Our limb-fitting service needs a body-powered prosthetic hand: an adult right hand for people who have lost the fingers and thumb but keep the wrist and part of the palm. They want to write, pick up small things and carry light ones, with nothing to charge.

We lend the hands out and repair them in our own workshop with hand tools, so a worn joint or a broken drive must be replaceable singly. A fitter adjusts each hand to its wearer. The part against the skin must come off for washing without upsetting that adjustment. The hand is worn all day, under a sleeve, in rain and sweat. No moving edge may nip the skin. A finger that is knocked shut must give way and come back.

| Need | Target or limit |
|---|---|
| Hands a year | 400, each fitted to one limb |
| Reference limb | palm 55 mm wide and 35 mm thick, with a rounded end 50 mm beyond the wrist axis; forearm 55 mm wide at the wrist, 60 mm wide 100 mm further back |
| Wearer's wrist | 40° of easy bending; 3 N m sustained, 5 N m at most |
| Pinch, thumb to index | at least 8 N at sustained effort |
| Objects | 8 mm pen; handles of 25 to 32 mm; 1 kg in the grip |
| Load on a fingertip, against closing | 32 N; thumb 40 N |
| Load sideways on the index tip | 44 N |
| Push of the limb into the palm | 220 N |
| Wrist axis to longest fingertip | at most 180 mm |
| Width | at most 95 mm |
| Reach behind the wrist axis | at most 120 mm |
| Height above the forearm's skin | at most 20 mm |
| Mass | at most 350 g |

The designer's answer:

**Where the power comes from**

The wearer has a sound wrist, so I start there. Three newton metres through about 30° is 1.6 J for each grip. A shoulder harness could supply that too, but its cable would pass the elbow, and every elbow movement would disturb the grip. The wrist it is: a cuff on the forearm, a shell on the palm, a hinge between them, and bending the wrist closes the digits.

To carry the motion I compare push rods with cords. A rod holds a finger both ways, so a knock has nowhere to go. A cord only pulls: a finger knocked shut folds further, its cord goes slack, and a spring brings it back. I use five 1 mm braided polyethylene cords that run above the wrist axis and below the knuckles.

The levers set the gearing. In the pen grip a finger cord passes about 16 mm from the wrist axis and 12 mm from the index knuckle. From open to grip the wrist takes in about 7 mm, which is what the index needs for 39°. The tips meet after 31° of wrist travel, and the closing stop lies 16° further on, so there is room to load the cords.

Should the cords share their pull through an equaliser? It would adapt to thick handles. In a pinch, however, ring and little finger would run on toward the palm first, each taking some 9 mm of cord. Spread over five cords that is 3.6 mm, or 13° more at the wrist: 44° against the 40° allowed. I keep five separate cords and accept that one setting suits one kind of grip.

**A finger that doesn't buckle**

Each digit has two joints and one cord. If both joints were free, the pull would balance a fingertip force at only one contact point; anywhere else the finger would curl or straighten. So a crossed link ties the middle joint to the knuckle. It runs from a stirrup keyed in the shell, 5 mm ahead of and 1.8 mm above the knuckle, to a pin below the middle joint. The cranks are equal and square to each other, and the index's middle joint stands at 0, 37 and 90° when the knuckle stands at 0, 40 and 90°.

The link sees its worst load on the middle finger at full bend, where its lever about the joint shrinks to 2.9 mm: 32 N × 43 mm / 2.9 mm is about 470 N. Its rear eye has 3.26 mm² of section, so 145 MPa. The 1.5 mm phosphor bronze must therefore be rolled hard, with a yield near 500; annealed, it would give at about 140. The stirrup is folded from 1 mm stainless sheet. The same load turns it with 2.1 N m, about 170 MPa across its ring. Annealed 304 yields near 210, so the margin is thin; if the stirrup yields on test, it needs sheet of a harder temper.

The segments are PA12, which is too soft for bare pins. With 40 N on the nearly straight thumb, cord and link together press its knuckle with about 900 N. On a 3 mm pin the two 2.8 mm leaves would see 54 MPa; a pressed brass bush of 4.34 mm brings that to 37. Sintered PA12 yields near 45, so the load test must watch these leaves too. At the middle joints, steel collars on the pin's ends do the same for the cheeks: 24 MPa instead of 38 with 500 N on the pin.

A torsion spring round each knuckle bush gives 10 N mm on a straight finger and 23 at full bend. A finger's own weight asks for roughly 5. Holding all five springs in the grip takes only about 0.1 N m at the wrist.

**Getting the cords through the hand**

Shell, cuff and socket change with each wearer, and 400 hands a year don't justify moulds for changing shapes. I have them sintered in PA12, along with the segments, and all but the socket lacquered; the seats of pins, bushes and eyelets are reamed. Sintering also allows the curved 2.4 mm cord channels inside the shell, which a drill couldn't follow. Windows between the bends let the powder out.

Each channel holds an acetal liner and bends at R20, so 200 N in a cord presses on the liner with 200/20/1 = 10 MPa, and the thumb's worst 540 N with 27. Where a cord breaks over an edge it runs on a ceramic eyelet with R2 lips. Each cord ends in two turns round a bar in the first segment.

At the cuff, five brass sliders lie side by side under a low housing. Side by side they keep the height down; stacked, they would not pass under a sleeve so easily. An M2 screw draws each cord in by 6 mm or lets it out by 3.5. The outer cords turn round guides toward two outlets, and two spigots pass their slanting pull into the cuff, so that the housing's screws don't carry it alone. These guides, with R2, and the bars in the first segments, with R1.6, are still bare PA12. There 200 N presses with 100 and 125 MPa, over twice what the plastic bears, so both need steel faces before release.

**The wrist and the skin**

The hinge must fit beside a 55 mm limb. Each side is a stack of cuff arm and shell lug: a turned stainless journal in a flanged acetal bush, clamped through the wall by an M4 screw and a sleeve nut. The outside of the lugs stays about 41 mm from the middle. Both screws point toward the thumb, so a straight driver reaches the far one through the near hinge.

Each arm ends in a wedge that meets the floor and roof of a slot in its lug. At 5 N m each side takes 2.5 N m at a mean lever of 9.3 mm, about 270 N on the open stop. The cords also pull the shell sideways and bend the thumb side's lug at the slot's roof, so the corner there has R2 and the arm's edge is rounded to clear it.

The socket is a separate piece. Its mouth lies 13.5 mm ahead of the axis, so no hard rim swings toward the forearm. An ear at each side reaches back round the hinge pad and covers the stops. It hangs on two rails and one M3 screw; with the screw out it slides back 32.5 mm between the cuff's arms and drops out on the palm side. Cords and hinges stay as set. Its floor and foam liner have twelve 3 mm vents. A perforated foam flap lies between the skin and the cords on the back of the wrist. Its 44 mm are enough for the finger cords, but the thumb's would run beside it for its last 5 mm before the shell. A wing therefore widens the flap by 7 mm toward the thumb, only behind the shell, and reaches some 3.5 mm past that cord.

The straps close on themselves at both ends with hook and loop; sewn round a bar of the cuff, they couldn't come off for washing.

The fingertips are nitrile rubber, moulded and glued on cores. Four fingers share one cover, and the thumb has its own.

**Assembly and repair**

Each digit is built on the bench with link, stirrup and spring, then plugged into the shell by the stirrup's tail. The fingers fan and arch, so one straight axle can't serve all four; two 40 mm dowels carry two knuckles each, behind small plugs. The thumb has its own pin. Then come the hinges, the cords, which are pulled once at full load, the straps and the socket. For repair, a plug is prised out and a magnet draws the axle. A middle pin is driven out through a 1.6 mm hole in the far cheek. A cord is renewed from its slider to its bar.

**Check against the brief**

- Wrist travel: met as far as contact, 31° of the 40°. The cords' stretch under load adds a few degrees, to be measured at full pinch.
- Pinch: to be tested. One newton takes about 8 N in the index cord and 9 N in the thumb's, or 0.23 N m at the wrist, so 3 N m gives 13 N before friction.
- Pen: to be tested with the first hand.
- Handles of 25 to 32 mm: missed at the pen setting, which only cages or hooks them. The fitter can draw ring and little finger in by 4 and 3 mm and let index and thumb out by 3; that grip is to be tested, and the pen setting is then lost. Before any hand is lent out, the tensioner needs a selector that the wearer can shift without tools, to move these four sliders between the two settings. It has to be worked out for the cords' full pull, and may use up some of the 5 mm of height still free under the sleeve.
- 1 kg in the grip: to be tested. With friction of 0.9 it needs 5.5 N a side.
- Fingertip loads: to be tested. Guides and bars need their steel faces first; after that, the stirrup and the leaves of the thumb's knuckle have the least margin. The thumb's cord may see 540 N just off straight; a new braid of this size should carry about 1000, less at splice and knot.
- 44 N sideways: to be tested. On a straight index it puts 44 × 157/68, about 100 N, on each wrist hinge.
- 220 N into the palm: to be tested, above all with a fingertip blocked, which loads link and stirrup.
- 5 N m at the wrist: to be tested. The thumb side's lug is the doubtful place, and the first hand should be proved there.
- Wrist axis to fingertip: met, 162 mm. Width: met, 85 mm. Reach behind the axis: met, 105 mm. Height above the skin: met, 15 mm.
- Reference limb: met at the mouth, where the socket takes 55.6 × 35.4 mm over its liner. By 38 mm ahead of the axis its height is down to 32 mm, so the fit round the limb's end is to be tried. The padded cuff widens from 55.6 to 61 mm; at its front the foam gives the last 0.3 mm a side.
- Mass: 260 g by estimate, to be weighed.
- Washing: met for the socket, its liner and the straps; missed for the glued pads of cuff and hinges and for the flap, which are washed in place. They touch the skin too, so the first loan must wait until all of them come off and go back by hand. Their hold has still to be worked out, and there is hardly any height for it: the cuff's foam already gives 0.3 mm a side at its front, and the hinge pads are only 1 mm thick. Single repairs: to be tried in the workshop; two fingers share an axle, so both come loose for one.
- Finger knocked shut, rain and sweat: to be tested.
- Nipping of the skin: the ears cover the stops, and the flap lies under all five cords; under the thumb's, a gap of 1 mm is left between its wing and the shell. To be tried on wearers.
- Volume: met without tooling for the fitted pieces; not costed.

The model doesn't yet have the changes called for above: it still lacks the selector and the steel faces for guides and bars, and its pads and flap still don't come off for washing.

design.py (build123d, millimetres) builds the pieces and their assembly, and ends with product, the parts list, where each made piece names the folder of its shop programs. Its other words: bodies: what moves as one, the first standing still; joins: how the copies of a body hold; joints: a tree, each at 0 in the pose drawn; holds_by: the pair that keeps a setting, or hand, or load; loose: taken away before the rest moves; flexible: thin and springy; stops: copies that meet at the end of a range; loops: pins that close a linkage; couples: gears, screws, belts and cables; springs: their two ends; cables: drawn only; order: each copy with the way it comes from, and how far; show: about six seconds of the product at work; stands: false if it is held, hung or bolted down; mounted: what a wall, door or bench holds; prop: only held or worked on; in_place: wound, tied or threaded where it sits; yearly: how many are made in a year; spec: the ratings, loads, sizes and flows of such a product; tools: tool points with their payload. Part 1 of 2:

FILE: design.py
"""Right-hand prosthesis, body-powered: bending the wrist pulls five cords that close the digits, and springs open them.
A link inside each digit bends its middle joint along with its knuckle, so that a pinch keeps its shape.

The hand's own frame lies on the wrist axis: X toward the knuckles, Y toward the thumb, Z out of the back.
Each segment's frame lies on its rear pin in the same way. A positive angle about Y closes the hand.
"""
from functools import cache
from math import acos, atan2, copysign, cos, degrees, hypot, pi, radians, sin, tan

from build123d import *


POSE = Pos(0, 0, 50.8) * Rot(Z=-81) * Rot(X=64)

# Digits: first segment from pin to pin, outer segment to the tip, and the knuckle's angle from straight
DIGITS = {
    "index": (26.5, 44, 39),
    "middle": (32, 44, 40),
    "ring": (26.5, 44, 39),
    "little": (22.5, 39, 39),
    "thumb": (32, 42, 30),
}
FINGERS = {"index": 1.5, "middle": 0.5, "ring": -0.5, "little": -1.5}  # place along the knuckles, in pitches
FINGER_PITCH = 19.5
FINGER_TRAVEL, THUMB_TRAVEL = 90, 70  # the tips meet the palm a little sooner
KNUCKLE_CENTRE = Vector(85.5, 2.5, -2.5)
KNUCKLE_SPLAY = -6
KNUCKLE_LINES = {1: (1, 0), -1: (-1, 4)}  # further splay and arch of the axles on the thumb's and the little finger's side
POST_PLACE = Pos(45, 26, -43.5) * Rot(Z=4) * Rot(Y=50) * Rot(X=192)
THUMB_BASE = POST_PLACE * Pos(0, 0, -2.5) * Rot(Y=-16.5)

# Digit hinge: a tongue between two cheeks, with stop faces at straight and at full bend. A knuckle is larger than a middle joint.
HINGE_KINDS = ("knuckle", "joint")
NOSE, NOSE_TILT = {"knuckle": 5, "joint": 4}, 30
TONGUE_WIDTH, TONGUE_RADIUS, TONGUE_LENGTH = {"knuckle": 14, "joint": 9.2}, {"knuckle": 5.8, "joint": 4.9}, 10
NECK_CORNER = {"knuckle": 2.6, "joint": 1}
PLAY = 0.3
EDGE, HEEL_EDGE = 0.8, 0.3
LEAD_IN = 0.3
KEY_WIDTH, KEY_FROM, KEY_TO, KEY_REACH = 7, 5.3, 8.8, 3.4  # the shell's lug, on whose end a straight digit stops
PIN, AXLE_SEAT, PIN_MOUTH, PIN_CHAMFER = 3, 3.03, 3.6, 0.2  # ISO 8734 dowels
PIN_LENGTH = 14
# A steel collar is pressed on each end of a middle pin and of the thumb post's pin. It spreads the load in its cheek, and is too large to pass the tongue
COLLAR_SEAT, COLLAR, COLLAR_BORE, COLLAR_LENGTH, COLLAR_CHAMFER = 4.8, 4.84, 2.98, 2.2, 0.15
COLLAR_END = {kind: TONGUE_WIDTH[kind] / 2 + PLAY + COLLAR_LENGTH for kind in HINGE_KINDS}
POST_PIN_LENGTH, KNOCK_OUT = 20, 1.6
AXLE_LENGTH, AXLE_START = 40, 0.15  # each slides through two knuckles, and a magnet draws it out
CHEEK_RADIUS, CHEEK_FROM, CHEEK_TO, CHEEK_EDGE = {1: 6.5, -1: 4.7}, 38.2, 41.3, 2  # the round cheek at each end of the knuckles
PLUG, PLUG_LENGTH = 3.4, 1
BUSH_SEAT, BUSH, BUSH_BORE = 4.3, 4.34, 3.07
BUSH_LENGTH = {kind: TONGUE_WIDTH[kind] + PLAY for kind in HINGE_KINDS}

CRANK = Vector(5, 1.8)  # the stirrup's pin, ahead of and above the knuckle
OUTER_CRANK = CRANK.rotate(Axis.Z, -FINGER_TRAVEL)
LINK, LINK_SHANK, LINK_EYE, LINK_WAY, LINK_WAY_DROP = 1.5, 2.2, 4.2, 6, 5.6
LONG_WAY, LONG_WAY_DROP = 6.5, 5.2  # the long link of middle finger and thumb sweeps a wider, flatter way
LINK_PIN, LINK_PIN_LENGTH, LINK_BORE, LINK_PIN_SEAT = 2, 8, 2.03, 1.98  # ISO 8734, pressed into the stirrup
FRONT_PIN, FRONT_PIN_SEAT, FRONT_PIN_BORE, FRONT_EYE = 3, 2.98, 3.03, 5.4  # ISO 8734, pressed into the link; it turns in the tongue, behind both cheeks
LOBE_RADIUS = 3  # round the link's pin in the outer segment
STIRRUP, STIRRUP_WIDTH, STIRRUP_BORE, STIRRUP_RING, STIRRUP_NOSE, STIRRUP_PLAY = 1, 8, 4.4, 3.5, 2.3, 0.2
TAIL_LENGTH, TAIL_UP, TAIL_DOWN, WEB_LENGTH = 11, 2.25, 3.3, 6.5
TAIL_TOP = TAIL_UP + 2 * STIRRUP

# Return spring in each stirrup: 10 N mm on a straight finger, 23 at full bend
WIRE, COILS, COIL_BORE, COIL_GAP, LEG = 0.6, 8, 4.7, 0.02, 7.5
SPRING_WRAP, SPRING_WIND = 100, 105  # angle between the legs as fitted, and how far the spring is wound up there
COIL_RADIUS = (COIL_BORE + WIRE) / 2
SPRING_TURN = 360 * COILS + SPRING_WRAP

# Cords. Each runs through the shell in an acetal liner between two eyelets, spans its knuckle on the palm side, and is tied round a bar in the first segment.
CORD, CORD_LINER, CORD_LINER_BORE, CHANNEL = 1, 2, 1.2, 2.4
# Wherever a cord breaks over an edge, it runs on a polished ceramic eyelet: diameter, bore, length, and the degrees through which both lips are rounded
EYELET, EYELET_BORE, EYELET_LENGTH, EYELET_FLARE = 3, 1.2, 5, 52
OUTLET, OUTLET_BORE, OUTLET_FLARE = 4, 2.5, 46  # in the tensioner, as long as its wall is thick
LIP_RADIUS, EYELET_PLAY = 2, 0.1
PALM_FACE, CORD_NOTCH = 10, 4.6  # the palm ends this far behind a knuckle
FINGER_MOUTH = Pos(-PALM_FACE, 0, -12) * Rot(Y=105)  # where a cord leaves the palm, from its knuckle; Z points along it
THUMB_MOUTH = Pos(-PALM_FACE - 1, 0, -9) * Rot(Z=28) * Rot(Y=90)  # it comes round the socket
TIE_AT, TIE_DROP, TIE_LENGTH, TIE_HEIGHT, TIE_WAY, KNOT = 0.53, 5.4, 4.6, 3.2, 1.6, 3.6

# Sections of sculpted bodies: x (in the rows only), y from, y to, z from, z to, fullness above and below (2 is an ellipse),
# then, where they are needed, the height of the widest line and the y of the crest
FIRST_SECTIONS = [(-7.4, 7.4, -6.4, 8.9, 3.8, 2.6), (-8.2, 8.2, -7.6, 8.2, 3.8, 2.6), (-7.9, 7.9, -8.2, 5.6, 3.8, 2.6)]
THUMB_SECTIONS = [(-7.5, 7.5, -6.4, 9.2, 3.4, 2.6), (-8.2, 8.2, -7.6, 8.2, 3.4, 2.6), (-8.1, 8.1, -8.4, 5.8, 3.8, 2.6)]
OUTER_SECTIONS = [(-7.1, 7.1, -7.6, 5.8, 3.8, 2.3), (-7.1, 7.1, -7.1, 6.1, 3.8, 2.3), (-6.6, 6.6, -5.6, 5.6, 3.2, 2.3)]
BELLY = 0.45  # a segment is thickest at this part of its length
TIP_LENGTH, TIP_DROP, TIP_BEND = 16, 1, 15
COVER_SECTION = (-6.7, 6.7, -5.7, 5.7, 3.2, 2.3)
TIP_SEAM, TIP_STEP = 11, 0.3  # a fine step runs round each finger's cover near its end
CORE_LENGTH = 12.5
CORE_ROWS = [(-1, -5.3, 5.3, -4.3, 4.3, 3, 2.3), (6, -4.8, 4.8, -3.9, 3.9, 2.7, 2.2), (CORE_LENGTH, -3, 3, -2.4, 2.4, 2.2, 2.1)]
THUMB_TIP_ROWS = [(-1, -7.5, 7.5, -8.8, 5.9, 3.4, 2.6), (9, -7.8, 7.8, -9.1, 6.3, 3.4, 2.6), (18, -7.7, 7.7, -9, 5.9, 3.2, 2.5)]
THUMB_DOME = (-7.5, 7.5, -8.9, 5, 3, 2.4)
THUMB_CORE_ROWS = [(9, -6.4, 6.4, -7.7, 4.9, 3.4, 2.6), (24, -6.1, 6.1, -7.4, 3.9, 3, 2.4), (32, -5.4, 5.4, -6.8, 2.9, 2.7, 2.3), (38.5, -3.4, 3.4, -5, 1, 2.2, 2.1)]
THUMB_PAD = (10.5, 26, 0.5, 4)  # the thumb's cover: where it starts on the pad and on the back, its edge's height, corner radius

# Back shell
SHELL_REAR = 4
SHELL_ROWS = [  # a section, how far it swells into the wrist lugs, and the depth between the knuckle ridges
    ((-14, -37.5, 35, -20, 20.6, 2, 2.6, 0, -7), 0.55, 0),
    ((2, -37.5, 35.5, -20.5, 19.9, 2, 2.6, 0, -7), 1, 0),
    ((18, -37.5, 37, -21, 18.6, 2.2, 2.7, -1, -5), 0.4, 0),
    ((35, -37.5, 39, -21, 16, 2.5, 2.8, -2, -3), 0, 0),
    ((51, -37, 40.5, -21, 12.7, 3, 3.1, -3, 0), 0, 0.2),
    ((66, -37, 41.5, -21, 10.1, 4, 3.5, -4, 1), 0, 1.4),
    ((81, -37.6, 42.5, -20.5, 8.2, 5.4, 3.8, -4.5, 2), 0, 1.9),
    ((96, -38, 43, -20, 7.2, 6, 3.8, -4.5, 2), 0, 1.7),
]
LITTLE_SIDE_FALL = 0.045  # the ridges sink toward the little finger
ROOM_ROWS = [  # the hollow ahead of the socket
    (44, -33.5, 22, -18, 9, 2.6, 3, -2.5, -1.5),
    (54, -33.7, 27, -18, 7.3, 3, 3.2, -3, 0),
    (66, -33.7, 31, -18, 5.5, 3.6, 3.5, -4, 1),
    (80, -33.7, 31, -17.5, 3.2, 3.8, 3.8, -4.5, 2),
]
FRONT_WALL = 13.5  # from the axles to the hollow
LUG_RADIUS, LUG_INSIDE, LUG_OUTSIDE, LUG_EDGE = 10, 34.6, 40.5, 5
LUG_LEAD = 1.5  # the centre of a lug's round end lies ahead of the axis
POST_ROWS = [
    (-45, -12, 10, -19, 3, 3, 3),
    (-37, -14.5, 11.5, -24, 10, 3, 3),
    (-29, -14.5, 11.5, -25, 12.5, 3.4, 3),
    (-20, -13, 11, -22.5, 12.5, 3.8, 3),
    (-11, -11.5, 10.8, -18.5, 11.3, 4, 3),
    (-2, -10.7, 10.7, -15, 9.6, 4, 3),
    (8, -10.3, 10.3, -12, 7.8, 4, 3),
]
POST_BROW, POST_BROW_REACH = 9.6, 2.6  # it overhangs the straight thumb
CHANNELS = {  # through the shell, from the face of the rear eyelet on
    "index": [(3.7, 3.8, 16.2), (18, 9.4, 15.3), (41.5, 26.6, 8.2)],
    "middle": [(3.7, -0.1, 16.5), (18, 3.4, 15.8), (47.2, 13, 10.7)],
    "ring": [(3.7, -4, 16.6), (18, -3.8, 16.1), (50.2, -3.7, 10.5)],
    "little": [(3.7, -7.9, 16.6), (18, -11, 15.9), (45.6, -20.3, 10.6)],
    "thumb": [(3.6, 20.8, 12.7), (18, 27, 8.6), (30, 32, 3.5)],
}
CHANNEL_BEND = 20  # a cord's 200 N press on the liner with 10 MPa
FINGER_RUN, THUMB_RUN = 14.7, 22  # from the last corner to the mouth
RIB_WIDTH, RIB_DEPTH = 6, 5  # a rib carries each finger's channel down through the hollow
CLEAN_OUT, CLEAN_OUT_DEPTH = 3, 6  # a window between each two bends lets the powder out

# Wrist hinge
WRIST_OPEN, WRIST_PINCH, WRIST_SQUEEZE = 30, 1, 17  # back to the stop; on until the tips meet; room to load the cords
ARM_INSIDE, ARM_OUTSIDE, ARM_RADIUS, ARM_EDGE = 29.8, 33.8, 9.3, 1.2
LUG_ROOT = ARM_EDGE + LUG_INSIDE - ARM_OUTSIDE  # the fillet under the shell's back, where the cords' side pull bends a lug
EYE_RUN_OUT = 2.5  # an eye's rounded edge runs on behind the axis, as far as that fillet comes with the wrist open
STOP_RADIUS, STOP_FLOOR, STOP_ROOF, STOP_ROOT = 16, 8, 6, 5  # each arm ends in a wedge, whose flanks meet the floor and the roof of a slot in the lug
STOP_DEPTH = 12  # the slot runs out into the socket's bay
PIVOT, PIVOT_SHANK, PIVOT_BORE, PIVOT_HEAD, PIVOT_HEAD_HEIGHT, PIVOT_RECESS, PIVOT_PLAY = 9, 8.9, 4.2, 12.5, 1.1, 1.5, 0.2
PIVOT_LENGTH = LUG_INSIDE - (ARM_INSIDE + PIVOT_RECESS - PIVOT_PLAY)
# The screw draws the pivot onto a washer, and clamps a wall of lug or arm between this and the nut's flange: 700 N at 0.6 N m
WRIST_SCREW, WRIST_SCREW_LENGTH = 4, 8  # ISO 10642 M4
WRIST_WALL = {1: 2.3, -1: 1.9}  # in the thumb side's lug, and in the other side's arm
WASHER, WASHER_BORE, WASHER_HEIGHT = 14, 7.2, 0.8
WRIST_NUT, WRIST_NUT_HEIGHT = 12, 1.2
BARREL_SEAT, BARREL, BARREL_LENGTH, BARREL_ROOM = 7, 6.95, 4.2, 1.9  # the nut's barrel passes the wall and centres the pivot, without bottoming in it
CAP, CAP_HEIGHT, CAP_EDGE, CAP_PLAY = 17, 0.9, 0.5, 0.2  # the round face of the thumb side's lug
CAP_PLACE = Pos(0.5, 39.6, 0) * Rot(Z=-5.5) * Rot(X=-90)
WRIST_PAD, WRIST_PAD_HEIGHT = 18, 1
WRIST_BUSH_SEAT, WRIST_BUSH, WRIST_FLANGE, WRIST_FLANGE_HEIGHT = 11, 11.08, 14, 0.6
WRIST_BUSH_LENGTH = ARM_OUTSIDE - ARM_INSIDE - PIVOT_RECESS

# Cuff
CUFF_REAR, CUFF_RIM, CUFF_EDGE = -105, -17, -13
CUFF_ROWS = [(-108, 36.8, 21.7, 2.7), (-82, 35.9, 21.7, 2.65), (-58, 35.2, 21.7, 2.6), (-36, 34.9, 21.8, 2.65), (-18, 35.4, 22.3, 2.95), (-2, 35, 22.3, 4.2), (16, 34.6, 22.3, 5)]  # x, half width, top, fullness
CUFF_CEILING, CUFF_CORNER, CUFF_FLARE, CUFF_THROAT, CUFF_HALF_WIDTH = 18.5, 22, 2, -21, 30.7
PAD, PAD_LENGTH, PAD_MIDDLE, PAD_FLAT = 3, 78, -63, 7
STRAP_WIDTH, STRAP, STRAP_SLOT, STRAP_BAR = 25, 1.5, 2.5, 5
STRAPS = [(-46, -27), (-86, -33)]  # middle, and lowest z under the forearm

# Tensioner
DECK = 23
TENSIONER_FRONT, TENSIONER_REAR, TENSIONER_WALL = -20, -84.5, 3.5
TENSIONER_ROWS = [(x, y0, y1, 10, top, n, 2, 17) for x, y0, y1, top, n in
                  [(TENSIONER_REAR, -20.5, 20.5, 30, 5), (-59, -21, 21, 30.3, 5), (-44, -20.5, 20.5, 30.2, 5), (-31, -16, 17, 29.8, 4.4), (TENSIONER_FRONT, -10.5, 12, 29.2, 4)]]
LANES = {"little": -14, "ring": -8.6, "middle": -3.2, "index": 2.2, "thumb": 14.6}
LANE, LANE_FRONT = 4.4, -45
LANE_Z = DECK + LANE / 2
GUIDE_SIDES = {"little": 1, "index": -1, "thumb": -1}  # the outer cords turn toward their outlets round a guide at the end of the lane's wall
GUIDE, GUIDE_RUN, GUIDE_TURN = 4, 3, 15
OUTLET_Z, FINGER_OUTLET, THUMB_OUTLET = 25.9, -4.5, 5.5
TENSIONER_SCREWS, TENSIONER_SCREW_Z, TENSIONER_SCREW_LENGTH = [(-51, 8.4), (-74, 8.4)], 29.3, 10
SPIGOTS = [(-32, 3.6), (-40, 6.6)]  # they place the housing for its screws, and pass the cords' slanting pull to the cuff
SPIGOT_SEAT, SPIGOT, SPIGOT_LENGTH, SPIGOT_ROOT = 5.5, 5.3, 3.5, 0.3
SLIDER, SLIDER_LENGTH, SLIDER_AT = 4, 19, -69.5
SLIDER_THREAD, SLIDER_BORE, SLIDER_SLOT, SLIDER_SLOT_DEPTH = 5, 2.1, 2.2, 5
CORD_PIN, CORD_PIN_SEAT, CORD_PIN_AT = 1.5, 1.45, 16.8  # ISO 8734
ADJUSTER, ADJUSTER_LENGTH, ADJUSTER_SEAT = 2, 20, -82  # ISO 4762 M2; it draws a cord in by 6 mm, and lets it out by 3.5
# The cords are set for pinch and pen. For a handle of 25 to 32 mm, ring and little finger are drawn in by 4 and 3 mm, and index and thumb let out by 3.
THRUST_PLATE, THRUST_HEIGHT, THRUST_END, THRUST_HOLE, THRUST_PLAY = 1, 4.3, 3, 2.2, 0.2
KEEPER, KEEPER_WIRE, KEEPER_COILS, KEEPER_FREE = 3.8, 0.3, 7, 14.5
KEEPER_FITTED = SLIDER_AT - ADJUSTER_SEAT - TENSIONER_WALL

# Socket: 56 x 35 mm over its liner at the mouth, which lies ahead of the wrist's crease. Its floor is the heel of the palm
# With its one screw out, it slides back between the soft pads of the cuff's arms and drops out on the palm side, to be washed or refitted.
SOCKET_HALF, SOCKET_DRAW, SOCKET_DIP = ARM_INSIDE - 0.5, 32.5, 4
SOCKET_ROWS = [(x, -SOCKET_HALF, SOCKET_HALF, -32, top, 3.1, 3, -11, -1.5) for x, top in [(-2, 12.8), (18, 12.3)]]
SOCKET_DOME = (38, 16.5, (-SOCKET_HALF, SOCKET_HALF, -32, 9.3, 3, 3))
SOCKET_WALL, FLOOR_WALL, SOCKET_FLOOR, SOCKET_MOUTH, SOCKET_EDGE, SOCKET_GAP = 1.5, 3.5, -27.5, 13.5, 0.6, 0.4
# At each side an ear reaches back round the wrist pad, and keeps the skin out of the wrist's stops
EAR_REAR, EAR_TOP, EAR_BOTTOM, EAR_SLANT, EAR_CORNER, EAR_GAP = 4, 8, -18, 30, 2, 0.7
RAIL_TO = 38
RAILS = [(-18, -SOCKET_HALF, 4, 3), (20, 27.5, -27, 6)]  # root, edge, underside and height; they carry the palm's push into the shell's side and the thumb post
TAB_TO, TAB_Y, TAB_SEAT, TAB_WIDTH, TAB_HEIGHT = 64, 4.8, -17, 10, 7
SOCKET_SCREW_X, SOCKET_SCREW_Z, SOCKET_SCREW_LENGTH = 59.5, -20.6, 8
LINER, LINER_FROM, LINER_TO, LINER_WIDTH, LINER_CORNER, LINER_CURVE = 3, 14.5, 42.5, 42, 8, 55
FLOOR_VENT, FLOOR_VENT_PITCH, FLOOR_VENT_ROWS, FLOOR_VENT_COLUMNS = 3, 7.5, 3, 4  # through liner and floor, into the open

# The soft, perforated flap over the back of the wrist; it folds with the skin
FLAP, FLAP_LENGTH, FLAP_WIDTH, FLAP_CORNER, FLAP_CURVE, FLAP_SEAT = 2, 34, 44, 9, 120, 12
FLAP_PLACE = Pos(-4, -4.5, 14.1)
WING, WING_LENGTH, WING_CORNER = 7, 14, 3  # it widens the flap under the thumb's cord, and ends 1 mm behind the shell
VENT, VENT_PITCH, VENT_ROWS, VENT_COLUMNS = 1.5, 4, 9, 9  # the holes are no finer than foam can be cut

# ISO 10642 M3 screws and M3 heat-set inserts
SCREW, HEAD_RATIO, SCREW_PLAY, HEX_KEY = 3, 2.24, 0.4, {2: 1.5, 3: 2, 4: 2.5}
INSERT, INSERT_LENGTH, INSERT_DEPTH = 4, 4, 5.5

# The middle of the grip, and the pen that it holds
GRIP = (80, 15, -35)
PEN, PEN_LENGTH, PEN_CONE, PEN_POINT = 8.2, 141, 9, 10
PEN_END, PEN_AIM = Vector(35, 43, -15), Vector(153, 8.6, -81.3)

LOW = (Align.CENTER, Align.CENTER, Align.MIN)
HIGH = (Align.CENTER, Align.CENTER, Align.MAX)
HEEL = {kind: Plane(Rot(Y=90 - NOSE_TILT) * Pos(0, 0, NOSE[kind])) for kind in HINGE_KINDS}  # a segment's rear face
SIDES = (1, -1)
FLIP = Rot(X=180)


# ---- Sculpted bodies

def section_points(x, y0, y1, z0, z1, top, low, mid=None, crest=None, count=24):
    mid = (z0 + z1) / 2 if mid is None else mid
    crest = (y0 + y1) / 2 if crest is None else crest
    points = []
    for k in range(count):
        c, s = sin(2 * pi * k / count), -cos(2 * pi * k / count)
        n = top if s > 0 else low
        r = (abs(c) ** n + abs(s) ** n) ** (-1 / n)
        points.append(Vector(x, crest + r * c * (y1 - crest if c > 0 else crest - y0), mid + r * s * (z1 - mid if s > 0 else mid - z0)))
    return points


def face_through(points):
    return Face(Wire([Edge.make_spline(points, periodic=True, parameters=list(range(len(points) + 1)))]))


def outline(*section, count=24):
    return face_through(section_points(*section, count=count))


def even(rows, count=20):
    """Rows at even steps on curves through the given ones, so that a loft doesn't bulge."""
    steps = [hypot(b[0] - a[0], max(abs(v - u) for u, v in zip(a[1:5], b[1:5]))) for a, b in zip(rows, rows[1:])]
    rates = [[(v - u) / h for u, v in zip(a, b)] for a, b, h in zip(rows, rows[1:], steps)]
    slopes = [rates[0], *([2 * p * q / (p + q) if p * q > 0 else 0 for p, q in zip(a, b)] for a, b in zip(rates, rates[1:])), rates[-1]]
    out = []
    for i in range(count):
        s, k = i * sum(steps) / (count - 1), 0
        while k < len(steps) - 1 and s > steps[k]:
            s, k = s - steps[k], k + 1
        t, h = s / steps[k], steps[k]
        out.append([(1 + 2 * t) * (1 - t) ** 2 * a + t * (1 - t) ** 2 * h * p + t * t * (3 - 2 * t) * b + t * t * (t - 1) * h * q
                    for a, b, p, q in zip(rows[k], rows[k + 1], slopes[k], slopes[k + 1])])
    return out


def dome(x, length, section):
    """Rows that close a section at x with a blunt, round end."""
    y0, y1, z0, z1, top, low = section
    y, z, rows = (y0 + y1) / 2, (z0 + z1) / 2, []
    for angle in range(0, 90, 12):
        f = cos(radians(angle)) ** 0.85
        rows.append((x + length * sin(radians(angle)), y + (y0 - y) * f, y + (y1 - y) * f, z + (z0 - z) * f, z + (z1 - z) * f,
                     2 + (top - 2) * f ** 3, 2 + (low - 2) * f ** 3, z, y))
    return rows


def skin(rows, count=24):
    with BuildPart() as body:
        loft([outline(*row, count=count) for row in rows])
    return body.part


def lobed(radius, centre, small):
    """A circle about the origin and a smaller one about centre, joined by their tangents."""
    turn = degrees(acos((radius - small) / centre.length))
    left, right = (centre.normalized().rotate(Axis.Z, side * turn) for side in SIDES)
    with BuildSketch() as lobe:
        with BuildLine():
            ThreePointArc(left * radius, -centre.normalized() * radius, right * radius)
            Line(right * radius, centre + right * small)
            ThreePointArc(centre + right * small, centre + centre.normalized() * small, centre + left * small)
            Line(centre + left * small, left * radius)
        make_face()
    return lobe.sketch


def rim(part):
    """The edges that bound a body's sculpted face."""
    faces = part.faces().sort_by(SortBy.AREA)
    return [edge for edge in faces[-1].edges() if any(edge in face.edges() for face in faces[:-1])]


def across(y, side=1):
    """A plane square to a hinge at y, which looks toward side."""
    return Plane((0, y, 0), x_dir=(1, 0, 0), z_dir=(0, side, 0))


# ---- Where the joints lie in the hand

def knuckle_line(side):
    splay, arch = KNUCKLE_LINES[side]
    return Pos(KNUCKLE_CENTRE) * Rot(Z=KNUCKLE_SPLAY + splay) * Rot(X=arch)


def base_place(digit):
    if digit == "thumb":
        return THUMB_BASE
    return knuckle_line(copysign(1, FINGERS[digit])) * Pos(0, FINGERS[digit] * FINGER_PITCH, 0)


def first_place(digit):
    return base_place(digit) * Rot(Y=DIGITS[digit][2])


def link_length(digit):
    return (Vector(DIGITS[digit][0], 0) + OUTER_CRANK - CRANK).length


def joint_angle(digit, knuckle):
    """The middle joint's angle from straight, as the link sets it."""
    span = CRANK.rotate(Axis.Z, knuckle) - Vector(DIGITS[digit][0], 0)
    corner = acos((span.length ** 2 + CRANK.length ** 2 - link_length(digit) ** 2) / (2 * span.length * CRANK.length))
    return 360 + degrees(atan2(OUTER_CRANK.Y, OUTER_CRANK.X) - atan2(span.Y, span.X) - corner)


def outer_place(digit):
    length, _, knuckle = DIGITS[digit]
    return first_place(digit) * Pos(length, 0, 0) * Rot(Y=joint_angle(digit, knuckle))


def link_ends(digit):
    return base_place(digit) * Pos(CRANK.X, 0, CRANK.Y), outer_place(digit) * Pos(OUTER_CRANK.X, 0, OUTER_CRANK.Y)


def tip_seat(length):
    return Pos(length - TIP_LENGTH, 0, -TIP_DROP) * Rot(Y=TIP_BEND)


def point(place, *xyz):
    return (place * Pos(*xyz)).position


def cuff_half_width(x):
    return CUFF_HALF_WIDTH + (CUFF_THROAT - x) * tan(radians(CUFF_FLARE))


def front_mouth(digit):
    return base_place(digit) * (THUMB_MOUTH if digit == "thumb" else FINGER_MOUTH)


def rear_mouth(digit):
    first, second = map(Vector, CHANNELS[digit][:2])
    return Plane(first, z_dir=first - second).location


def channel_corners(digit):
    return [*map(Vector, CHANNELS[digit]), point(front_mouth(digit), 0, 0, -(THUMB_RUN if digit == "thumb" else FINGER_RUN))]


@cache
def shell_cord(digit, rear=0, front=0):
    """A cord's curve from the shell's rear edge to its front mouth, less so much at each end."""
    first, *corners = channel_corners(digit)
    with BuildLine() as curve:
        FilletPolyline(first + (corners[0] - first).normalized() * rear, *corners, point(front_mouth(digit), 0, 0, -front), radius=CHANNEL_BEND)
    return curve.wire()


def tie_bar(digit):
    return Vector(TIE_AT * DIGITS[digit][0], -TIE_DROP)


# ---- The digits

def nose_waste(kind):
    """What a piece loses in front of its hinge, seen from the side: the two stop faces, the round between them, and the palm's face."""
    corner, top = (Vector(NOSE[kind], z).rotate(Axis.Z, NOSE_TILT) for z in (-NOSE[kind], 40))
    below = (-PALM_FACE, corner.Y - (corner.X + PALM_FACE) * tan(radians(NOSE_TILT)))
    with BuildSketch(Plane.XZ) as waste:
        Polygon(corner, below, (-PALM_FACE, -40), (40, -40), (40, top.Y), top, align=None)
        fillet(vertices().sort_by_distance(corner)[0], NOSE[kind] + EDGE)
        fillet(vertices().sort_by_distance(below)[0], 2)
    return waste.sketch.face()


@cache
def fork(kind):
    """The slot between the cheeks: room for the tongue up to full bend"""
    room, deep = TONGUE_RADIUS[kind] + PLAY, -12
    lobe = OUTER_CRANK.rotate(Axis.Z, -FINGER_TRAVEL)
    with BuildPart() as slot:
        with BuildSketch(Plane.XZ):
            Polygon((-room, deep), (2 * room, deep), (2 * room, room), (-room, room), align=None)
            fillet(vertices().group_by(Axis.X)[0].sort_by(Axis.Y)[-1], room)
            if kind == "joint":
                add(lobed(room, lobe, LOBE_RADIUS + PLAY))
                with Locations((0, lobe.Y)):
                    Rectangle(LOBE_RADIUS + PLAY - lobe.X, lobe.Y - deep, align=Align.MAX)
        extrude(amount=TONGUE_WIDTH[kind] / 2 + PLAY, both=True)
    return slot.part


@cache
def tongue(kind):
    """The eye and its neck; the eye's flanks have a lead-in"""
    width, radius = TONGUE_WIDTH[kind], TONGUE_RADIUS[kind]
    with BuildPart() as eye:
        with BuildSketch(Plane.XZ):
            if kind == "joint":
                add(lobed(radius, OUTER_CRANK, LOBE_RADIUS))
            else:
                Circle(radius)
            Rectangle(TONGUE_LENGTH, radius, align=Align.MIN)
        extrude(amount=width / 2, both=True)
        with BuildSketch(Plane.YZ):
            Rectangle(width, radius, align=(Align.CENTER, Align.MAX))
            chamfer(vertices().group_by(Axis.Y)[0], NECK_CORNER[kind])
        chamfer([edge for flank in faces().filter_by(Axis.Y) for edge in flank.edges()], LEAD_IN)
        extrude(amount=TONGUE_LENGTH)
    return eye.part


def through_seat(size, width, side=-1):
    """A reamed seat across a tongue, with a lead-in on one side"""
    with BuildPart() as seat:
        with Locations(across(side * width / 2, side)):
            Cylinder(size / 2, width, align=HIGH)
            Cone(size / 2, size / 2 + LEAD_IN, LEAD_IN, align=HIGH)
    return seat.part


def stirrup_pocket(angle):
    """Room between a knuckle's leaves for the stirrup's swing and the shell's lug; its sloping floor seats the spring's front leg"""
    swing, seat, out = CRANK.length + STIRRUP_NOSE + PLAY, COIL_RADIUS + WIRE / 2, 12
    lean = angle + 90 - SPRING_WRAP
    with BuildPart() as pocket:
        with BuildSketch(Plane.XZ):
            Polygon(Vector(seat, -out).rotate(Axis.Z, lean), Vector(seat, 0).rotate(Axis.Z, lean), (KEY_REACH, KEY_FROM), (KEY_REACH, out),
                    (-out, out), (-out, -out), align=None)
            add(lobed(STIRRUP_RING + PLAY, CRANK, STIRRUP_NOSE + PLAY))
            add(sector(swing, degrees(atan2(CRANK.Y, CRANK.X)), 90))
        extrude(amount=STIRRUP_WIDTH / 2 + STIRRUP_PLAY, both=True)
    return pocket.part


def rear_edges(part):
    return part.faces().filter_by(GeomType.PLANE).sort_by(Axis.X)[0].edges()


def pin_side(digit):
    """A middle joint's bush and pins go in from the little finger's side."""
    return 1 if digit == "thumb" else -1


def pin_place(digit):
    """The middle of a joint's pin; Z points to where it comes from."""
    return across(0, pin_side(digit)).location


def first_segment(digit, way_width=LINK_WAY, way_drop=LINK_WAY_DROP):
    length, _, angle = DIGITS[digit]
    sections = THUMB_SECTIONS if digit == "thumb" else FIRST_SECTIONS
    with BuildPart() as segment:
        loft([outline(x, *section) for x, section in zip((-1, BELLY * length, length + 6), sections)])
        split(bisect_by=HEEL["knuckle"])
        extrude(Pos(length, 0, 0) * nose_waste("joint"), amount=12, both=True, mode=Mode.SUBTRACT)
        fillet([edge for edge in rim(segment.part) if edge not in rear_edges(segment.part)], EDGE)
        fillet(rear_edges(segment.part), HEEL_EDGE)
        add(tongue("knuckle"))
        add([stirrup_pocket(angle), through_seat(BUSH_SEAT, TONGUE_WIDTH["knuckle"])], mode=Mode.SUBTRACT)
        with Locations((length, 0, 0)):
            add(fork("joint"), mode=Mode.SUBTRACT)
            with Locations(pin_place(digit)):
                add(collar_seats("joint"), mode=Mode.SUBTRACT)
        with BuildSketch(Plane.XZ):  # the link's way
            SlotCenterPoint((length / 2, 0), (length, -way_drop), way_width)
        extrude(amount=LINK / 2 + PLAY, both=True, mode=Mode.SUBTRACT)
        with BuildSketch(Plane.XZ):  # the cord takes two turns round the bar, and its knot lies in the groove behind it
            with Locations(tie_bar(digit)):
                with Locations((TIE_WAY / 2, 0)):
                    SlotOverall(TIE_LENGTH + 3 * TIE_WAY, TIE_HEIGHT + 2 * TIE_WAY)
                    Rectangle(TIE_LENGTH + 3 * TIE_WAY, TIE_DROP, align=(Align.CENTER, Align.MAX))
                with Locations((0, TIE_HEIGHT / 2)):
                    Rectangle(tie_bar(digit).X - LEG, TIE_DROP, align=Align.MAX)
                SlotOverall(TIE_LENGTH, TIE_HEIGHT, mode=Mode.SUBTRACT)
        extrude(amount=KNOT / 2, both=True, mode=Mode.SUBTRACT)
    return segment.part


@cache
def pin_seat(size, length):
    """A reamed seat that rises from its floor, with a lead-in and a wider mouth"""
    r, wide = size / 2, PIN_MOUTH / 2
    with BuildPart() as seat:
        with BuildSketch(Plane.XZ):
            Polygon((0, 0), (r, 0), (r, length), (wide, length + LEAD_IN), (wide, length + 6), (0, length + 6), align=None)
        revolve(axis=Axis.Z)
    return seat.part


@cache
def collar_seats(kind):
    """Both cheeks are reamed in line. A punch reaches the pin through the far seat's floor, and drives it out for a repair"""
    r, end, out = COLLAR_SEAT / 2, COLLAR_END[kind], COLLAR_END[kind] + 3
    with BuildPart() as seats:
        with BuildSketch(Plane.XZ):
            Polygon((0, -out), (KNOCK_OUT / 2, -out), (KNOCK_OUT / 2, -end), (r, -end), (r, end + 2 * LEAD_IN),
                    (r + LEAD_IN, end + 5 * LEAD_IN), (r + LEAD_IN, out), (0, out), align=None)
        revolve(axis=Axis.Z)
    return seats.part


def with_tongue(body, digit):
    """Adds an outer segment's tongue, with the slot for the link, the bush's seat and the link pin's bore"""
    width, side = TONGUE_WIDTH["joint"], pin_side(digit)
    with BuildPart() as segment:
        add(body)
        add(tongue("joint"))
        with BuildSketch(Plane.XZ):
            with Locations((OUTER_CRANK.X + LINK_EYE, 0)):
                Rectangle(2 * TONGUE_LENGTH, TONGUE_LENGTH, align=Align.MAX)
            fillet(vertices().sort_by_distance((LINK_EYE, 0))[0], LINK_EYE)
        extrude(amount=LINK / 2 + PLAY, both=True, mode=Mode.SUBTRACT)
        add([through_seat(BUSH_SEAT, width, side), Pos(OUTER_CRANK.X, 0, OUTER_CRANK.Y) * through_seat(FRONT_PIN_BORE, width, side)], mode=Mode.SUBTRACT)
    return segment.part


def outer_segment(digit):
    length = DIGITS[digit][1]
    rear, belly, front = OUTER_SECTIONS
    with BuildPart() as body:
        loft([outline(-1, *rear), outline(BELLY * (length - TIP_LENGTH), *belly), tip_seat(length) * outline(0, *front)])
        split(bisect_by=HEEL["joint"])
        fillet(rear_edges(body.part), HEEL_EDGE)
        add(tip_seat(length) * skin(CORE_ROWS))
    return with_tongue(body.part, digit)


def make_first_segment():
    """Index and ring finger."""
    return first_segment("index")


def make_long_first_segment():
    return first_segment("middle", LONG_WAY, LONG_WAY_DROP)


def make_short_first_segment():
    return first_segment("little")


def make_thumb_first_segment():
    return first_segment("thumb", LONG_WAY, LONG_WAY_DROP)


def make_outer_segment():
    """Index, middle and ring finger."""
    return outer_segment("index")


def make_short_outer_segment():
    return outer_segment("little")


def tip_skin():
    whole = skin(even(dome(0, TIP_LENGTH, COVER_SECTION), 12))
    with BuildPart() as body:
        add(whole.split(Plane.YZ.offset(TIP_SEAM), Keep.BOTTOM))
        add((Pos(-TIP_STEP, 0, 0) * whole).split(Plane.YZ.offset(TIP_SEAM)))
    return body.part


def make_tip_cover():
    with BuildPart() as cover:
        add(tip_skin())
        add(skin(CORE_ROWS), mode=Mode.SUBTRACT)
    return cover.part


@cache
def thumb_skin():
    return skin(even(THUMB_TIP_ROWS + [row[:7] for row in dome(DIGITS["thumb"][1] - TIP_LENGTH, TIP_LENGTH, THUMB_DOME)], 22))


@cache
def thumb_core():
    return skin(even(THUMB_CORE_ROWS, 8))


def thumb_pad_zone():
    """All that lies in front of the edge of the thumb's cover."""
    pad, back, edge, corner = THUMB_PAD
    with BuildPart() as zone:
        with BuildSketch(Plane.XZ):
            Polygon((pad, -30), (80, -30), (80, 30), (back, 30), (back, edge + 1), (pad, edge), align=None)
            fillet(vertices().filter_by_position(Axis.Y, edge - 1, edge + 2), corner)
        extrude(amount=30, both=True)
    return zone.part


def make_thumb_outer_segment():
    with BuildPart() as body:
        add(thumb_skin())
        split(bisect_by=HEEL["joint"])
        fillet(rear_edges(body.part), HEEL_EDGE)
        add(thumb_pad_zone(), mode=Mode.SUBTRACT)
        add(thumb_core())
    return with_tongue(body.part, "thumb")


def make_thumb_cover():
    with BuildPart() as cover:
        add(thumb_skin())
        add(thumb_pad_zone(), mode=Mode.INTERSECT)
        add(thumb_core(), mode=Mode.SUBTRACT)
    return cover.part


def hinge_bush(kind):
    """Pressed into a tongue, it runs on the pin; a knuckle's also keeps stirrup and spring in the digit"""
    with BuildPart() as bush:
        Cylinder(BUSH / 2, BUSH_LENGTH[kind], align=LOW)
        chamfer(edges().filter_by(GeomType.CIRCLE), LEAD_IN)
        Hole(BUSH_BORE / 2)
    return bush.part


def make_knuckle_bush():
    return hinge_bush("knuckle")


def make_joint_bush():
    return hinge_bush("joint")


def make_pin_collar():
    """It enters its cheek with the lower end, and takes the pin from the upper"""
    with BuildPart() as collar:
        Cylinder(COLLAR / 2, COLLAR_LENGTH, align=LOW)
        chamfer(edges().sort_by(Axis.Z)[0], COLLAR_CHAMFER)
        Hole(COLLAR_BORE / 2)
    return collar.part


def coil_place(angle):
    """The spring's wire at an angle of its coil; it runs along Y there."""
    return Rot(Z=angle) * Pos(COIL_RADIUS, 0, (WIRE + COIL_GAP) * angle / 360)


def make_knuckle_spring():
    """Torsion spring; closing the digit winds it up"""
    halves = 2 * COILS
    start, end, count = coil_place(0), coil_place(SPRING_TURN), 6 * halves
    with BuildPart() as spring:
        with BuildLine() as wire:
            coil = Spline([coil_place(SPRING_TURN * k / count).position for k in range(count + 1)],
                          tangents=[Plane(start).y_dir, Plane(end).y_dir], tangent_scalars=(1, 1), mode=Mode.PRIVATE)
            Line(point(start, 0, -LEG, 0), start.position)
            add([coil.trim(k / halves, (k + 1) / halves) for k in range(halves)])
            Line(end.position, point(end, 0, LEG, 0))
        with BuildSketch(Plane(point(start, 0, -LEG, 0), z_dir=(0, 1, 0))):
            Circle(WIRE / 2)
        sweep(path=wire.wire())
    return spring.part


def stirrup_side():
    with BuildSketch() as side:
        add(lobed(STIRRUP_RING, CRANK, STIRRUP_NOSE))
        with Locations((0, TAIL_UP)):
            Rectangle(TAIL_LENGTH, TAIL_UP + TAIL_DOWN, align=Align.MAX)
        chamfer(vertices().sort_by_distance((-TAIL_LENGTH, -TAIL_DOWN))[0], STIRRUP)
    return side.sketch


def make_stirrup():
    """Sits on the knuckle's bush with its tail in the shell; its nose holds the link, and its web the spring's rear leg"""
    with BuildPart() as stirrup:
        with BuildSketch(Plane.XZ.offset(-STIRRUP_WIDTH / 2), Plane.XZ.offset(STIRRUP_WIDTH / 2 - STIRRUP)):
            add(stirrup_side())
        extrude(amount=STIRRUP)
        with BuildSketch(Plane.YZ.offset(-TAIL_LENGTH)):
            with Locations((0, TAIL_UP)):
                SlotOverall(STIRRUP_WIDTH, 4 * STIRRUP)
                SlotOverall(STIRRUP_WIDTH - 2 * STIRRUP, 2 * STIRRUP, mode=Mode.SUBTRACT)
            split(bisect_by=Plane.XZ.offset(-TAIL_UP), keep=Keep.BOTTOM)
        extrude(amount=WEB_LENGTH)
        with BuildSketch(Plane.XZ):
            Circle(STIRRUP_BORE / 2)
            with Locations(CRANK):
                Circle(LINK_PIN_SEAT / 2)
        extrude(amount=STIRRUP_WIDTH, both=True, mode=Mode.SUBTRACT)
    return stirrup.part


def link_outline(digit):
    length = link_length(digit)
    with BuildSketch() as blank:
        Rectangle(length, LINK_SHANK, align=(Align.MIN, Align.CENTER))
        Circle(LINK_EYE / 2)
        with Locations((length, 0)):
            Circle(FRONT_EYE / 2)
        fillet([corner for corner in vertices() if abs(abs(corner.Y) - LINK_SHANK / 2) < 0.01], LINK_EYE)
    return blank.sketch


def link(digit):
    """Draws the outer segment in as the knuckle bends"""
    with BuildPart() as bar:
        extrude(link_outline(digit), amount=LINK)
        Hole(LINK_BORE / 2)
        with Locations((link_length(digit), 0, 0)):
            Hole(FRONT_PIN_SEAT / 2)
    return bar.part


def make_link():
    """Index and ring finger."""
    return link("index")


def make_long_link():
    """Middle finger and thumb."""
    return link("middle")


def make_short_link():
    return link("little")


# ---- Shell and socket

def sector(radius, start, end):
    """A slice about a hinge's axis, seen from the side."""
    with BuildSketch() as piece:
        with BuildLine():
            arc = CenterArc((0, 0), radius, start, end - start)
            Polyline(arc @ 1, (0, 0), arc @ 0)
        make_face()
    return piece.sketch


def shell_outline(section, swell, valley):
    """A section of the shell: its sides swell into the lugs, and its back sinks between the knuckles."""
    points = []
    for x, y, z in section_points(*section, count=80):
        y += copysign(LUG_OUTSIDE - abs(y), y) * swell / (1 + (z / LUG_RADIUS) ** 14)
        pitches = min(abs(y - KNUCKLE_CENTRE.Y) / FINGER_PITCH, FINGERS["index"])
        height = max(z - section[7], 0) / (section[4] - section[7])
        points.append(Vector(x, y, z - valley * height * (cos(pi * pitches) ** 2 + LITTLE_SIDE_FALL * max(-y, 0))))
    return face_through(points)


def lug_waste():
    """What the lugs lose to their round ends."""
    with BuildPart() as disc:
        with Locations(Pos(LUG_LEAD, 0, 0) * Rot(X=90)):
            Cylinder(LUG_RADIUS + LUG_LEAD, 2 * (LUG_OUTSIDE + LUG_LEAD))
        fillet(edges().filter_by(GeomType.CIRCLE), LUG_EDGE)
    with BuildPart() as waste:
        Box(30, 100, 60, align=(Align.MAX, Align.CENTER, Align.CENTER))
        add(disc.part, mode=Mode.SUBTRACT)
    return waste.part

def shell_back():
    with BuildPart() as back:
        loft([shell_outline(*row) for row in SHELL_ROWS])
        stations = [point(knuckle_line(-1), 0, -46, 0), KNUCKLE_CENTRE, point(knuckle_line(1), 0, 46, 0)]
        loft([Pos(station) * Rot(Z=KNUCKLE_SPLAY) * nose_waste("knuckle") for station in stations], ruled=True, mode=Mode.SUBTRACT)
        fillet([edge for edge in rim(back.part) if edge.center().X > SHELL_REAR], EDGE)
        with BuildSketch():  # only the lugs reach back past the rear edge
            with Locations((SHELL_REAR, 0)):
                RectangleRounded(30, 2 * LUG_INSIDE, 2, align=(Align.MAX, Align.CENTER))
        extrude(amount=30, both=True, mode=Mode.SUBTRACT)
        add(lug_waste(), mode=Mode.SUBTRACT)
        fillet([edge for edge in rim(back.part) if abs(edge.center().X - SHELL_REAR) < 0.01], EDGE)
    return back.part


def wrist_place(side):
    """The face of a wrist washer. Both screws point along Z to the thumb's side, so a straight driver reaches the far one through the near hinge."""
    return across(LUG_INSIDE if side > 0 else -ARM_OUTSIDE).location


def nut_place(side):
    return wrist_place(side) * Pos(0, 0, WASHER_HEIGHT + WRIST_WALL[side])


def stud_seat(side):
    """The washer's recess, the reamed wall, and behind it the pocket that keeps the nut from turning"""
    with BuildPart() as seat:
        with Locations(wrist_place(side)):
            Cylinder((WASHER + PLAY) / 2, WASHER_HEIGHT, align=LOW)
        with Locations(nut_place(side)):
            Cylinder(BARREL_SEAT / 2, WRIST_WALL[side], align=HIGH)
        with BuildSketch(nut_place(side)):
            RegularPolygon((WRIST_NUT + PLAY) / 2, 6, major_radius=False)
        extrude(amount=BARREL_LENGTH)
    return seat.part


def wrist_bush_place(side):
    return wrist_place(side) * Pos(0, 0, ARM_OUTSIDE - LUG_INSIDE) * FLIP


def wrist_bush_seat():
    """A wrist bush's seat with its lead-in, and the recess for the pivot's head"""
    with BuildPart() as seat:
        Cylinder(WRIST_BUSH_SEAT / 2, WRIST_BUSH_LENGTH, align=LOW)
        Cone(WRIST_BUSH_SEAT / 2 + LEAD_IN, WRIST_BUSH_SEAT / 2, LEAD_IN, align=LOW)
        with Locations((0, 0, WRIST_BUSH_LENGTH)):
            Cylinder(PIVOT_HEAD / 2 + PLAY, 4, align=LOW)
    return seat.part


def wrist_pocket():
    """Room for the cuff's arm in a lug; the slot's floor and roof are the stops"""
    with BuildPart() as eye:
        with BuildSketch(across(LUG_INSIDE, -1)):
            Circle(ARM_RADIUS + PLAY)
            with Locations((0, STOP_ROOF)):
                Rectangle(ARM_RADIUS + STOP_ROOT, STOP_ROOF + STOP_ROOT, align=(Align.MIN, Align.MAX))
            fillet(vertices().group_by(Axis.Y)[-1].sort_by(Axis.X)[0], STOP_ROOT)
        extrude(amount=LUG_INSIDE - SOCKET_HALF + WRIST_PAD_HEIGHT)
        fillet(edges().group_by(Axis.Y)[-1], LUG_ROOT)
    with BuildPart() as pocket:
        with BuildSketch(Plane.YZ):
            with Locations((LUG_INSIDE, STOP_ROOF)):
                Rectangle(STOP_DEPTH, STOP_ROOF + STOP_FLOOR, align=Align.MAX)
            fillet(vertices().group_by(Axis.X)[-1].sort_by(Axis.Y)[-1], LUG_ROOT)
        extrude(amount=2 * STOP_RADIUS)
        with Locations(across(LUG_INSIDE, -1)):
            Cylinder(STOP_RADIUS + PLAY, STOP_DEPTH, align=LOW, mode=Mode.INTERSECT)
        add(eye.part)
    return pocket.part


def stop_wedge():
    """A cuff's arm ahead of the axis: one flank of its nose lies level with the wrist open, the other with it fully bent"""
    with BuildPart() as wedge:
        with BuildSketch(Plane.XZ.offset(ARM_INSIDE)):
            add(sector(STOP_RADIUS, -60, 70))
            for angle, flank in ((WRIST_OPEN, -STOP_FLOOR), (-WRIST_SQUEEZE, STOP_ROOF)):
                with Locations(Rot(Z=angle) * Pos(0, flank + copysign(STOP_RADIUS, flank))):
                    Rectangle(4 * STOP_RADIUS, 2 * STOP_RADIUS, mode=Mode.SUBTRACT)
            add(sector(ARM_RADIUS, -90, 90))
            fillet(vertices().sort_by(Axis.Y)[-2], STOP_ROOT)
        extrude(amount=ARM_OUTSIDE - ARM_INSIDE)
        outside = edges().group_by(Axis.Y)[0].sort_by(Axis.Z)
        fillet([outside[0], outside[-1]], ARM_EDGE)
    return wedge.part


def thumb_post():
    with BuildPart() as waste:
        extrude(nose_waste("knuckle"), amount=20, both=True)
        with Locations((POST_BROW_REACH, 0, POST_BROW)):
            Box(30, 40, 30, align=(Align.MAX, Align.CENTER, Align.MIN), mode=Mode.SUBTRACT)
    with BuildPart() as post:
        add(POST_PLACE * skin(POST_ROWS))
        add(THUMB_BASE * waste.part, mode=Mode.SUBTRACT)
    return post.part


def shell_room():
    """The hollow ahead of the socket, with the ribs of the cords' channels and a flat seat for the socket's tab"""
    with BuildPart() as ribs:
        for digit in FINGERS:
            *_, start, bend, knee = channel_corners(digit)
            ahead = (knee + front_mouth(digit).position) / 2 - bend
            heading = Vector(ahead.X, ahead.Y)
            upright = Plane(bend, x_dir=heading, z_dir=heading.rotate(Axis.Z, -90))
            edge = [Vector(p.X, p.Y - RIB_DEPTH) for p in map(upright.to_local_coords, (start, bend, 3 * knee - 2 * bend))]
            with BuildSketch(upright):
                Polygon(*edge, (edge[-1].X, 20), (edge[0].X, 20), align=None)
                fillet(vertices().sort_by_distance(edge[1])[0], CHANNEL_BEND)  # the wall follows the bend that the cord presses on
            extrude(amount=RIB_WIDTH / 2, both=True)
        with Locations((TAB_TO, TAB_Y, TAB_SEAT)):
            Box(TAB_TO, TAB_WIDTH, TAB_HEIGHT, align=(Align.MAX, Align.CENTER, Align.MAX))
    with BuildPart() as room:
        add(skin(even(ROOM_ROWS, 8), 32))
        add(ribs.part, mode=Mode.SUBTRACT)
        split(bisect_by=Plane(Pos(KNUCKLE_CENTRE) * Rot(Z=KNUCKLE_SPLAY) * Pos(-FRONT_WALL, 0, 0) * Rot(Y=-90)))
    return room.part


@cache
def knuckle_room():
    """A knuckle's fork, and behind it the pocket that keys the stirrup's tail, with a lead-in"""
    width, height = STIRRUP_WIDTH + 2 * STIRRUP_PLAY, TAIL_TOP + TAIL_DOWN + STIRRUP_PLAY
    with BuildPart() as room:
        with Locations((0, 0, TAIL_TOP - height / 2)):
            Box(TONGUE_RADIUS["knuckle"] + 1, width + 2 * EDGE, height + 2 * EDGE, align=(Align.MAX, Align.CENTER, Align.CENTER))
            chamfer(edges().group_by(Axis.X)[0], EDGE)
            Box(TAIL_LENGTH + PLAY, width, height, align=(Align.MAX, Align.CENTER, Align.CENTER))
        add(fork("knuckle"))
    return room.part


def stop_lug(digit):
    top = POST_BROW + 1 if digit == "thumb" else KEY_TO
    with BuildPart() as lug:
        with BuildSketch(Plane.YZ.offset(KEY_REACH)):
            with Locations((0, (KEY_FROM + top) / 2)):
                RectangleRounded(KEY_WIDTH, top - KEY_FROM, EDGE)
        extrude(amount=-2 * KEY_REACH)
    return base_place(digit) * lug.part


def cord_way(digit):
    """The way of a cord's liner: its channel, the seats of both eyelets, the notch ahead of it, and the clean-out windows"""
    path = shell_cord(digit, EYELET_LENGTH / 2, EYELET_LENGTH / 2)
    with BuildPart() as cut:
        with BuildSketch(Plane(path @ 0, z_dir=path % 0)):
            Circle(CHANNEL / 2)
        sweep(path=path)
        with Locations([mouth(digit) * Pos(0, 0, -EYELET_LENGTH) for mouth in (rear_mouth, front_mouth)]):
            Cylinder((EYELET + EYELET_PLAY) / 2, 3 * EYELET_LENGTH, align=LOW)
        with BuildSketch(Location(front_mouth(digit).position, base_place(digit).orientation) * Plane.XZ.location):
            Polygon((0, CORD_NOTCH / 2), (EDGE, -PALM_FACE), (PALM_FACE, -PALM_FACE), (PALM_FACE, CORD_NOTCH), align=None)
        extrude(amount=CORD_NOTCH / 2, both=True)
        for straight in path.order_edges().filter_by(GeomType.LINE)[1:-1]:
            middle, along = straight @ 0.5, straight % 0.5
            inward = Vector(min(middle.X, SOCKET_DOME[0]), 0, SOCKET_FLOOR / 2) - middle
            with Locations(Plane(middle, z_dir=inward - along * inward.dot(along))):
                Cylinder(CLEAN_OUT / 2, CLEAN_OUT_DEPTH, align=LOW)
    return cut.part


def socket_screw_place():
    return Pos(SOCKET_SCREW_X, TAB_Y, SOCKET_SCREW_Z) * FLIP


def end_cheek(side):
    with BuildPart() as cheek:
        with Locations((0, 0, CHEEK_FROM)):
            Cylinder(CHEEK_RADIUS[side], CHEEK_TO - CHEEK_FROM, align=LOW)
        fillet(edges().filter_by(GeomType.CIRCLE).sort_by(Axis.Z)[-1], CHEEK_EDGE)
    return axle_place(side) * cheek.part


def make_shell():
    with BuildPart() as shell:
        add(shell_back())
        add(thumb_post())
        add([end_cheek(side) for side in SIDES])
        # The socket's bay is open on the palm side
        for hollow in (socket_body(-SOCKET_GAP), shell_room(), *socket_rails(0, PLAY).solids(), FLAP_PLACE * flap_seat()):
            add(hollow, mode=Mode.SUBTRACT)
        add(socket_screw_place() * screw_hole(), mode=Mode.SUBTRACT)
        # Wrist
        pocket = wrist_pocket()
        add([pocket, pocket.mirror(Plane.XZ)], mode=Mode.SUBTRACT)
        add([stud_seat(1), wrist_bush_place(-1) * wrist_bush_seat()], mode=Mode.SUBTRACT)
        with Locations(CAP_PLACE):
            Cylinder((CAP + CAP_PLAY) / 2, 3 * CAP_HEIGHT, align=LOW, mode=Mode.SUBTRACT)
        # Knuckles and thumb
        add([base_place(digit) * knuckle_room() for digit in DIGITS], mode=Mode.SUBTRACT)
        add([stop_lug(digit) for digit in DIGITS])
        for side in SIDES:
            add(axle_place(side) * Pos(0, 0, -LEAD_IN) * pin_seat(AXLE_SEAT, LEAD_IN + AXLE_START + AXLE_LENGTH), mode=Mode.SUBTRACT)
        add(post_pin_place() * collar_seats("knuckle"), mode=Mode.SUBTRACT)
        # Cords
        add([cord_way(digit) for digit in DIGITS], mode=Mode.SUBTRACT)
    return shell.part


def make_axle_plug():
    """Keeps an axle in its bore; it is tacked with glue and can be prised out"""
    with BuildPart() as plug:
        Cylinder(PLUG / 2, PLUG_LENGTH, align=LOW)
        chamfer(edges().sort_by(Axis.Z)[0], LEAD_IN)
    return plug.part


def make_lug_cap():
    """The lug's smooth, round face. It covers the wrist nut, is tacked with glue and can be prised out"""
    with BuildPart() as cap:
        Cylinder(CAP / 2, CAP_HEIGHT, align=LOW)
        fillet(edges().sort_by(Axis.Z)[-1], CAP_EDGE)
    return cap.part


def axle_place(side):
    """The middle of the knuckles; Z runs outward along an axle."""
    return knuckle_line(side) * across(0, side).location


def post_pin_place():
    """The middle of the thumb's knuckle; Z points to where its pin comes from."""
    return THUMB_BASE * pin_place("thumb")


@cache
def screw_hole():
    """Clearance hole and countersink for ISO 10642 M3, from the top of the head."""
    head, hole = HEAD_RATIO * SCREW / 2, (SCREW + SCREW_PLAY) / 2
    with BuildPart() as cut:
        with BuildSketch(Plane.XZ):
            Polygon((0, -7), (hole, -7), (hole, hole - head), (head + 0.1, 0.1), (head + 0.1, 2), (0, 2), align=None)
        revolve(axis=Axis.Z)
    return cut.part


def socket_body(wall):
    x, length, section = SOCKET_DOME
    inset = lambda y0, y1, z0, z1, *rest: (y0 + wall, y1 - wall, z0 + wall, z1 - wall, *rest)
    with BuildPart() as body:
        add(skin(even([(row[0], *inset(*row[1:])) for row in SOCKET_ROWS] + dome(x, length - wall, inset(*section))), 32))
        with Locations(Pos(x, 0, SOCKET_FLOOR + LINER_CURVE) * Rot(Y=-90)):  # the floor has the liner's curve
            Cylinder(LINER_CURVE + (FLOOR_WALL - wall if wall < SOCKET_WALL else 0), 3 * x, mode=Mode.INTERSECT)
    return body.part


def socket_rails(start, play):
    """Both rails, within the socket's width and with a lead-in at their front ends; with play, their grooves in the shell"""
    with BuildPart() as rails:
        for root, edge, underside, height in RAILS:
            with BuildSketch(Plane.XY.offset(underside)):
                with Locations((start, (root + edge) / 2)):
                    Rectangle(RAIL_TO + play - start, abs(edge - root) + 2 * play, align=(Align.MIN, Align.CENTER))
                chamfer(vertices().sort_by_distance((RAIL_TO, edge))[0], 1)
            extrude(amount=height + play)
    return rails.part


def floor_vent_places():
    return [((row - (FLOOR_VENT_ROWS - 1) / 2) * FLOOR_VENT_PITCH, (column - (FLOOR_VENT_COLUMNS - 1) / 2) * FLOOR_VENT_PITCH)
            for row in range(FLOOR_VENT_ROWS) for column in range(FLOOR_VENT_COLUMNS)]


def on_curve(places, thickness, radius):
    """Where points of a blank lie once it is curved about X, with the crest of its outside at the origin."""
    middle = radius - thickness / 2
    return [Pos(x, 0, -radius) * Rot(X=-degrees(y / middle)) * Pos(0, 0, middle) for x, y in places]


def liner_place():
    return Pos((LINER_FROM + LINER_TO) / 2, 0, SOCKET_FLOOR) * FLIP


def vent_places():
    return [((row - (VENT_ROWS - 1) / 2) * VENT_PITCH * cos(pi / 6), (column - (VENT_COLUMNS - 1 + row % 2) / 2) * VENT_PITCH)
            for row in range(VENT_ROWS) for column in range(VENT_COLUMNS + row % 2)]


def mouth_waste():
    """What lies behind the socket's mouth and its ears, seen from the side"""
    rise = (SOCKET_MOUTH - EAR_REAR) * tan(radians(EAR_SLANT))
    with BuildSketch(Plane.XZ) as waste:
        with Locations((SOCKET_MOUTH, 0)):
            Rectangle(30, 80, align=(Align.MAX, Align.CENTER))
        Polygon((SOCKET_MOUTH, EAR_TOP), (EAR_REAR, EAR_TOP - rise), (EAR_REAR, EAR_BOTTOM + rise), (SOCKET_MOUTH, EAR_BOTTOM), align=None, mode=Mode.SUBTRACT)
        Circle(WRIST_PAD / 2 + EAR_GAP)
        fillet(vertices().filter_by(lambda corner: abs(corner.Y) > 0.01), EAR_CORNER)
    return waste.sketch


def make_socket():
    """The pocket for the wearer's palm, closed toward the shell and vented through its floor"""
    with BuildPart() as socket:
        add(socket_body(0))
        add(socket_rails(SOCKET_MOUTH + 2 * EDGE, 0))
        with BuildSketch(Plane.XY.offset(TAB_SEAT)):
            with Locations((TAB_TO, TAB_Y)):
                RectangleRounded(TAB_TO - SOCKET_DOME[0], TAB_WIDTH, 4, align=(Align.MAX, Align.CENTER))
        extrude(amount=TAB_HEIGHT)
        add(socket_body(SOCKET_WALL), mode=Mode.SUBTRACT)
        extrude(mouth_waste(), amount=ARM_INSIDE + 1, both=True, mode=Mode.SUBTRACT)
        mouth = faces().filter_by(lambda face: face.bounding_box().max.X < SOCKET_MOUTH + 0.1)
        fillet([edge for edge in mouth.edges() if sum(edge in face.edges() for face in mouth) == 1], SOCKET_EDGE)
        with Locations([liner_place() * vent for vent in on_curve(floor_vent_places(), LINER, LINER_CURVE)]):
            Cylinder(FLOOR_VENT / 2, LINER + FLOOR_WALL, align=LOW, mode=Mode.SUBTRACT)
        with Locations((SOCKET_SCREW_X, TAB_Y, TAB_SEAT)):
            Cylinder(INSERT / 2, INSERT_DEPTH, align=LOW, mode=Mode.SUBTRACT)
    return socket.part


def curved_foam(length, width, thickness, corner, radius, vent, places):
    """A perforated blank with round corners, curved about X; the crest of its outside lies at the origin."""
    half = degrees(width / 2 / (radius - thickness / 2))
    with BuildPart() as foam:
        with BuildSketch(Plane.YZ):
            with Locations((0, -radius)):
                add(sector(radius, 90 - half, 90 + half))
                Circle(radius - thickness, mode=Mode.SUBTRACT)
        extrude(amount=length / 2, both=True)
        fillet([edge for edge in edges().filter_by(GeomType.LINE) if abs(edge.length - thickness) < 0.01], corner)
        with Locations(on_curve(places, thickness, radius)):
            Cylinder(vent / 2, 2 * thickness, mode=Mode.SUBTRACT)
    return foam.part
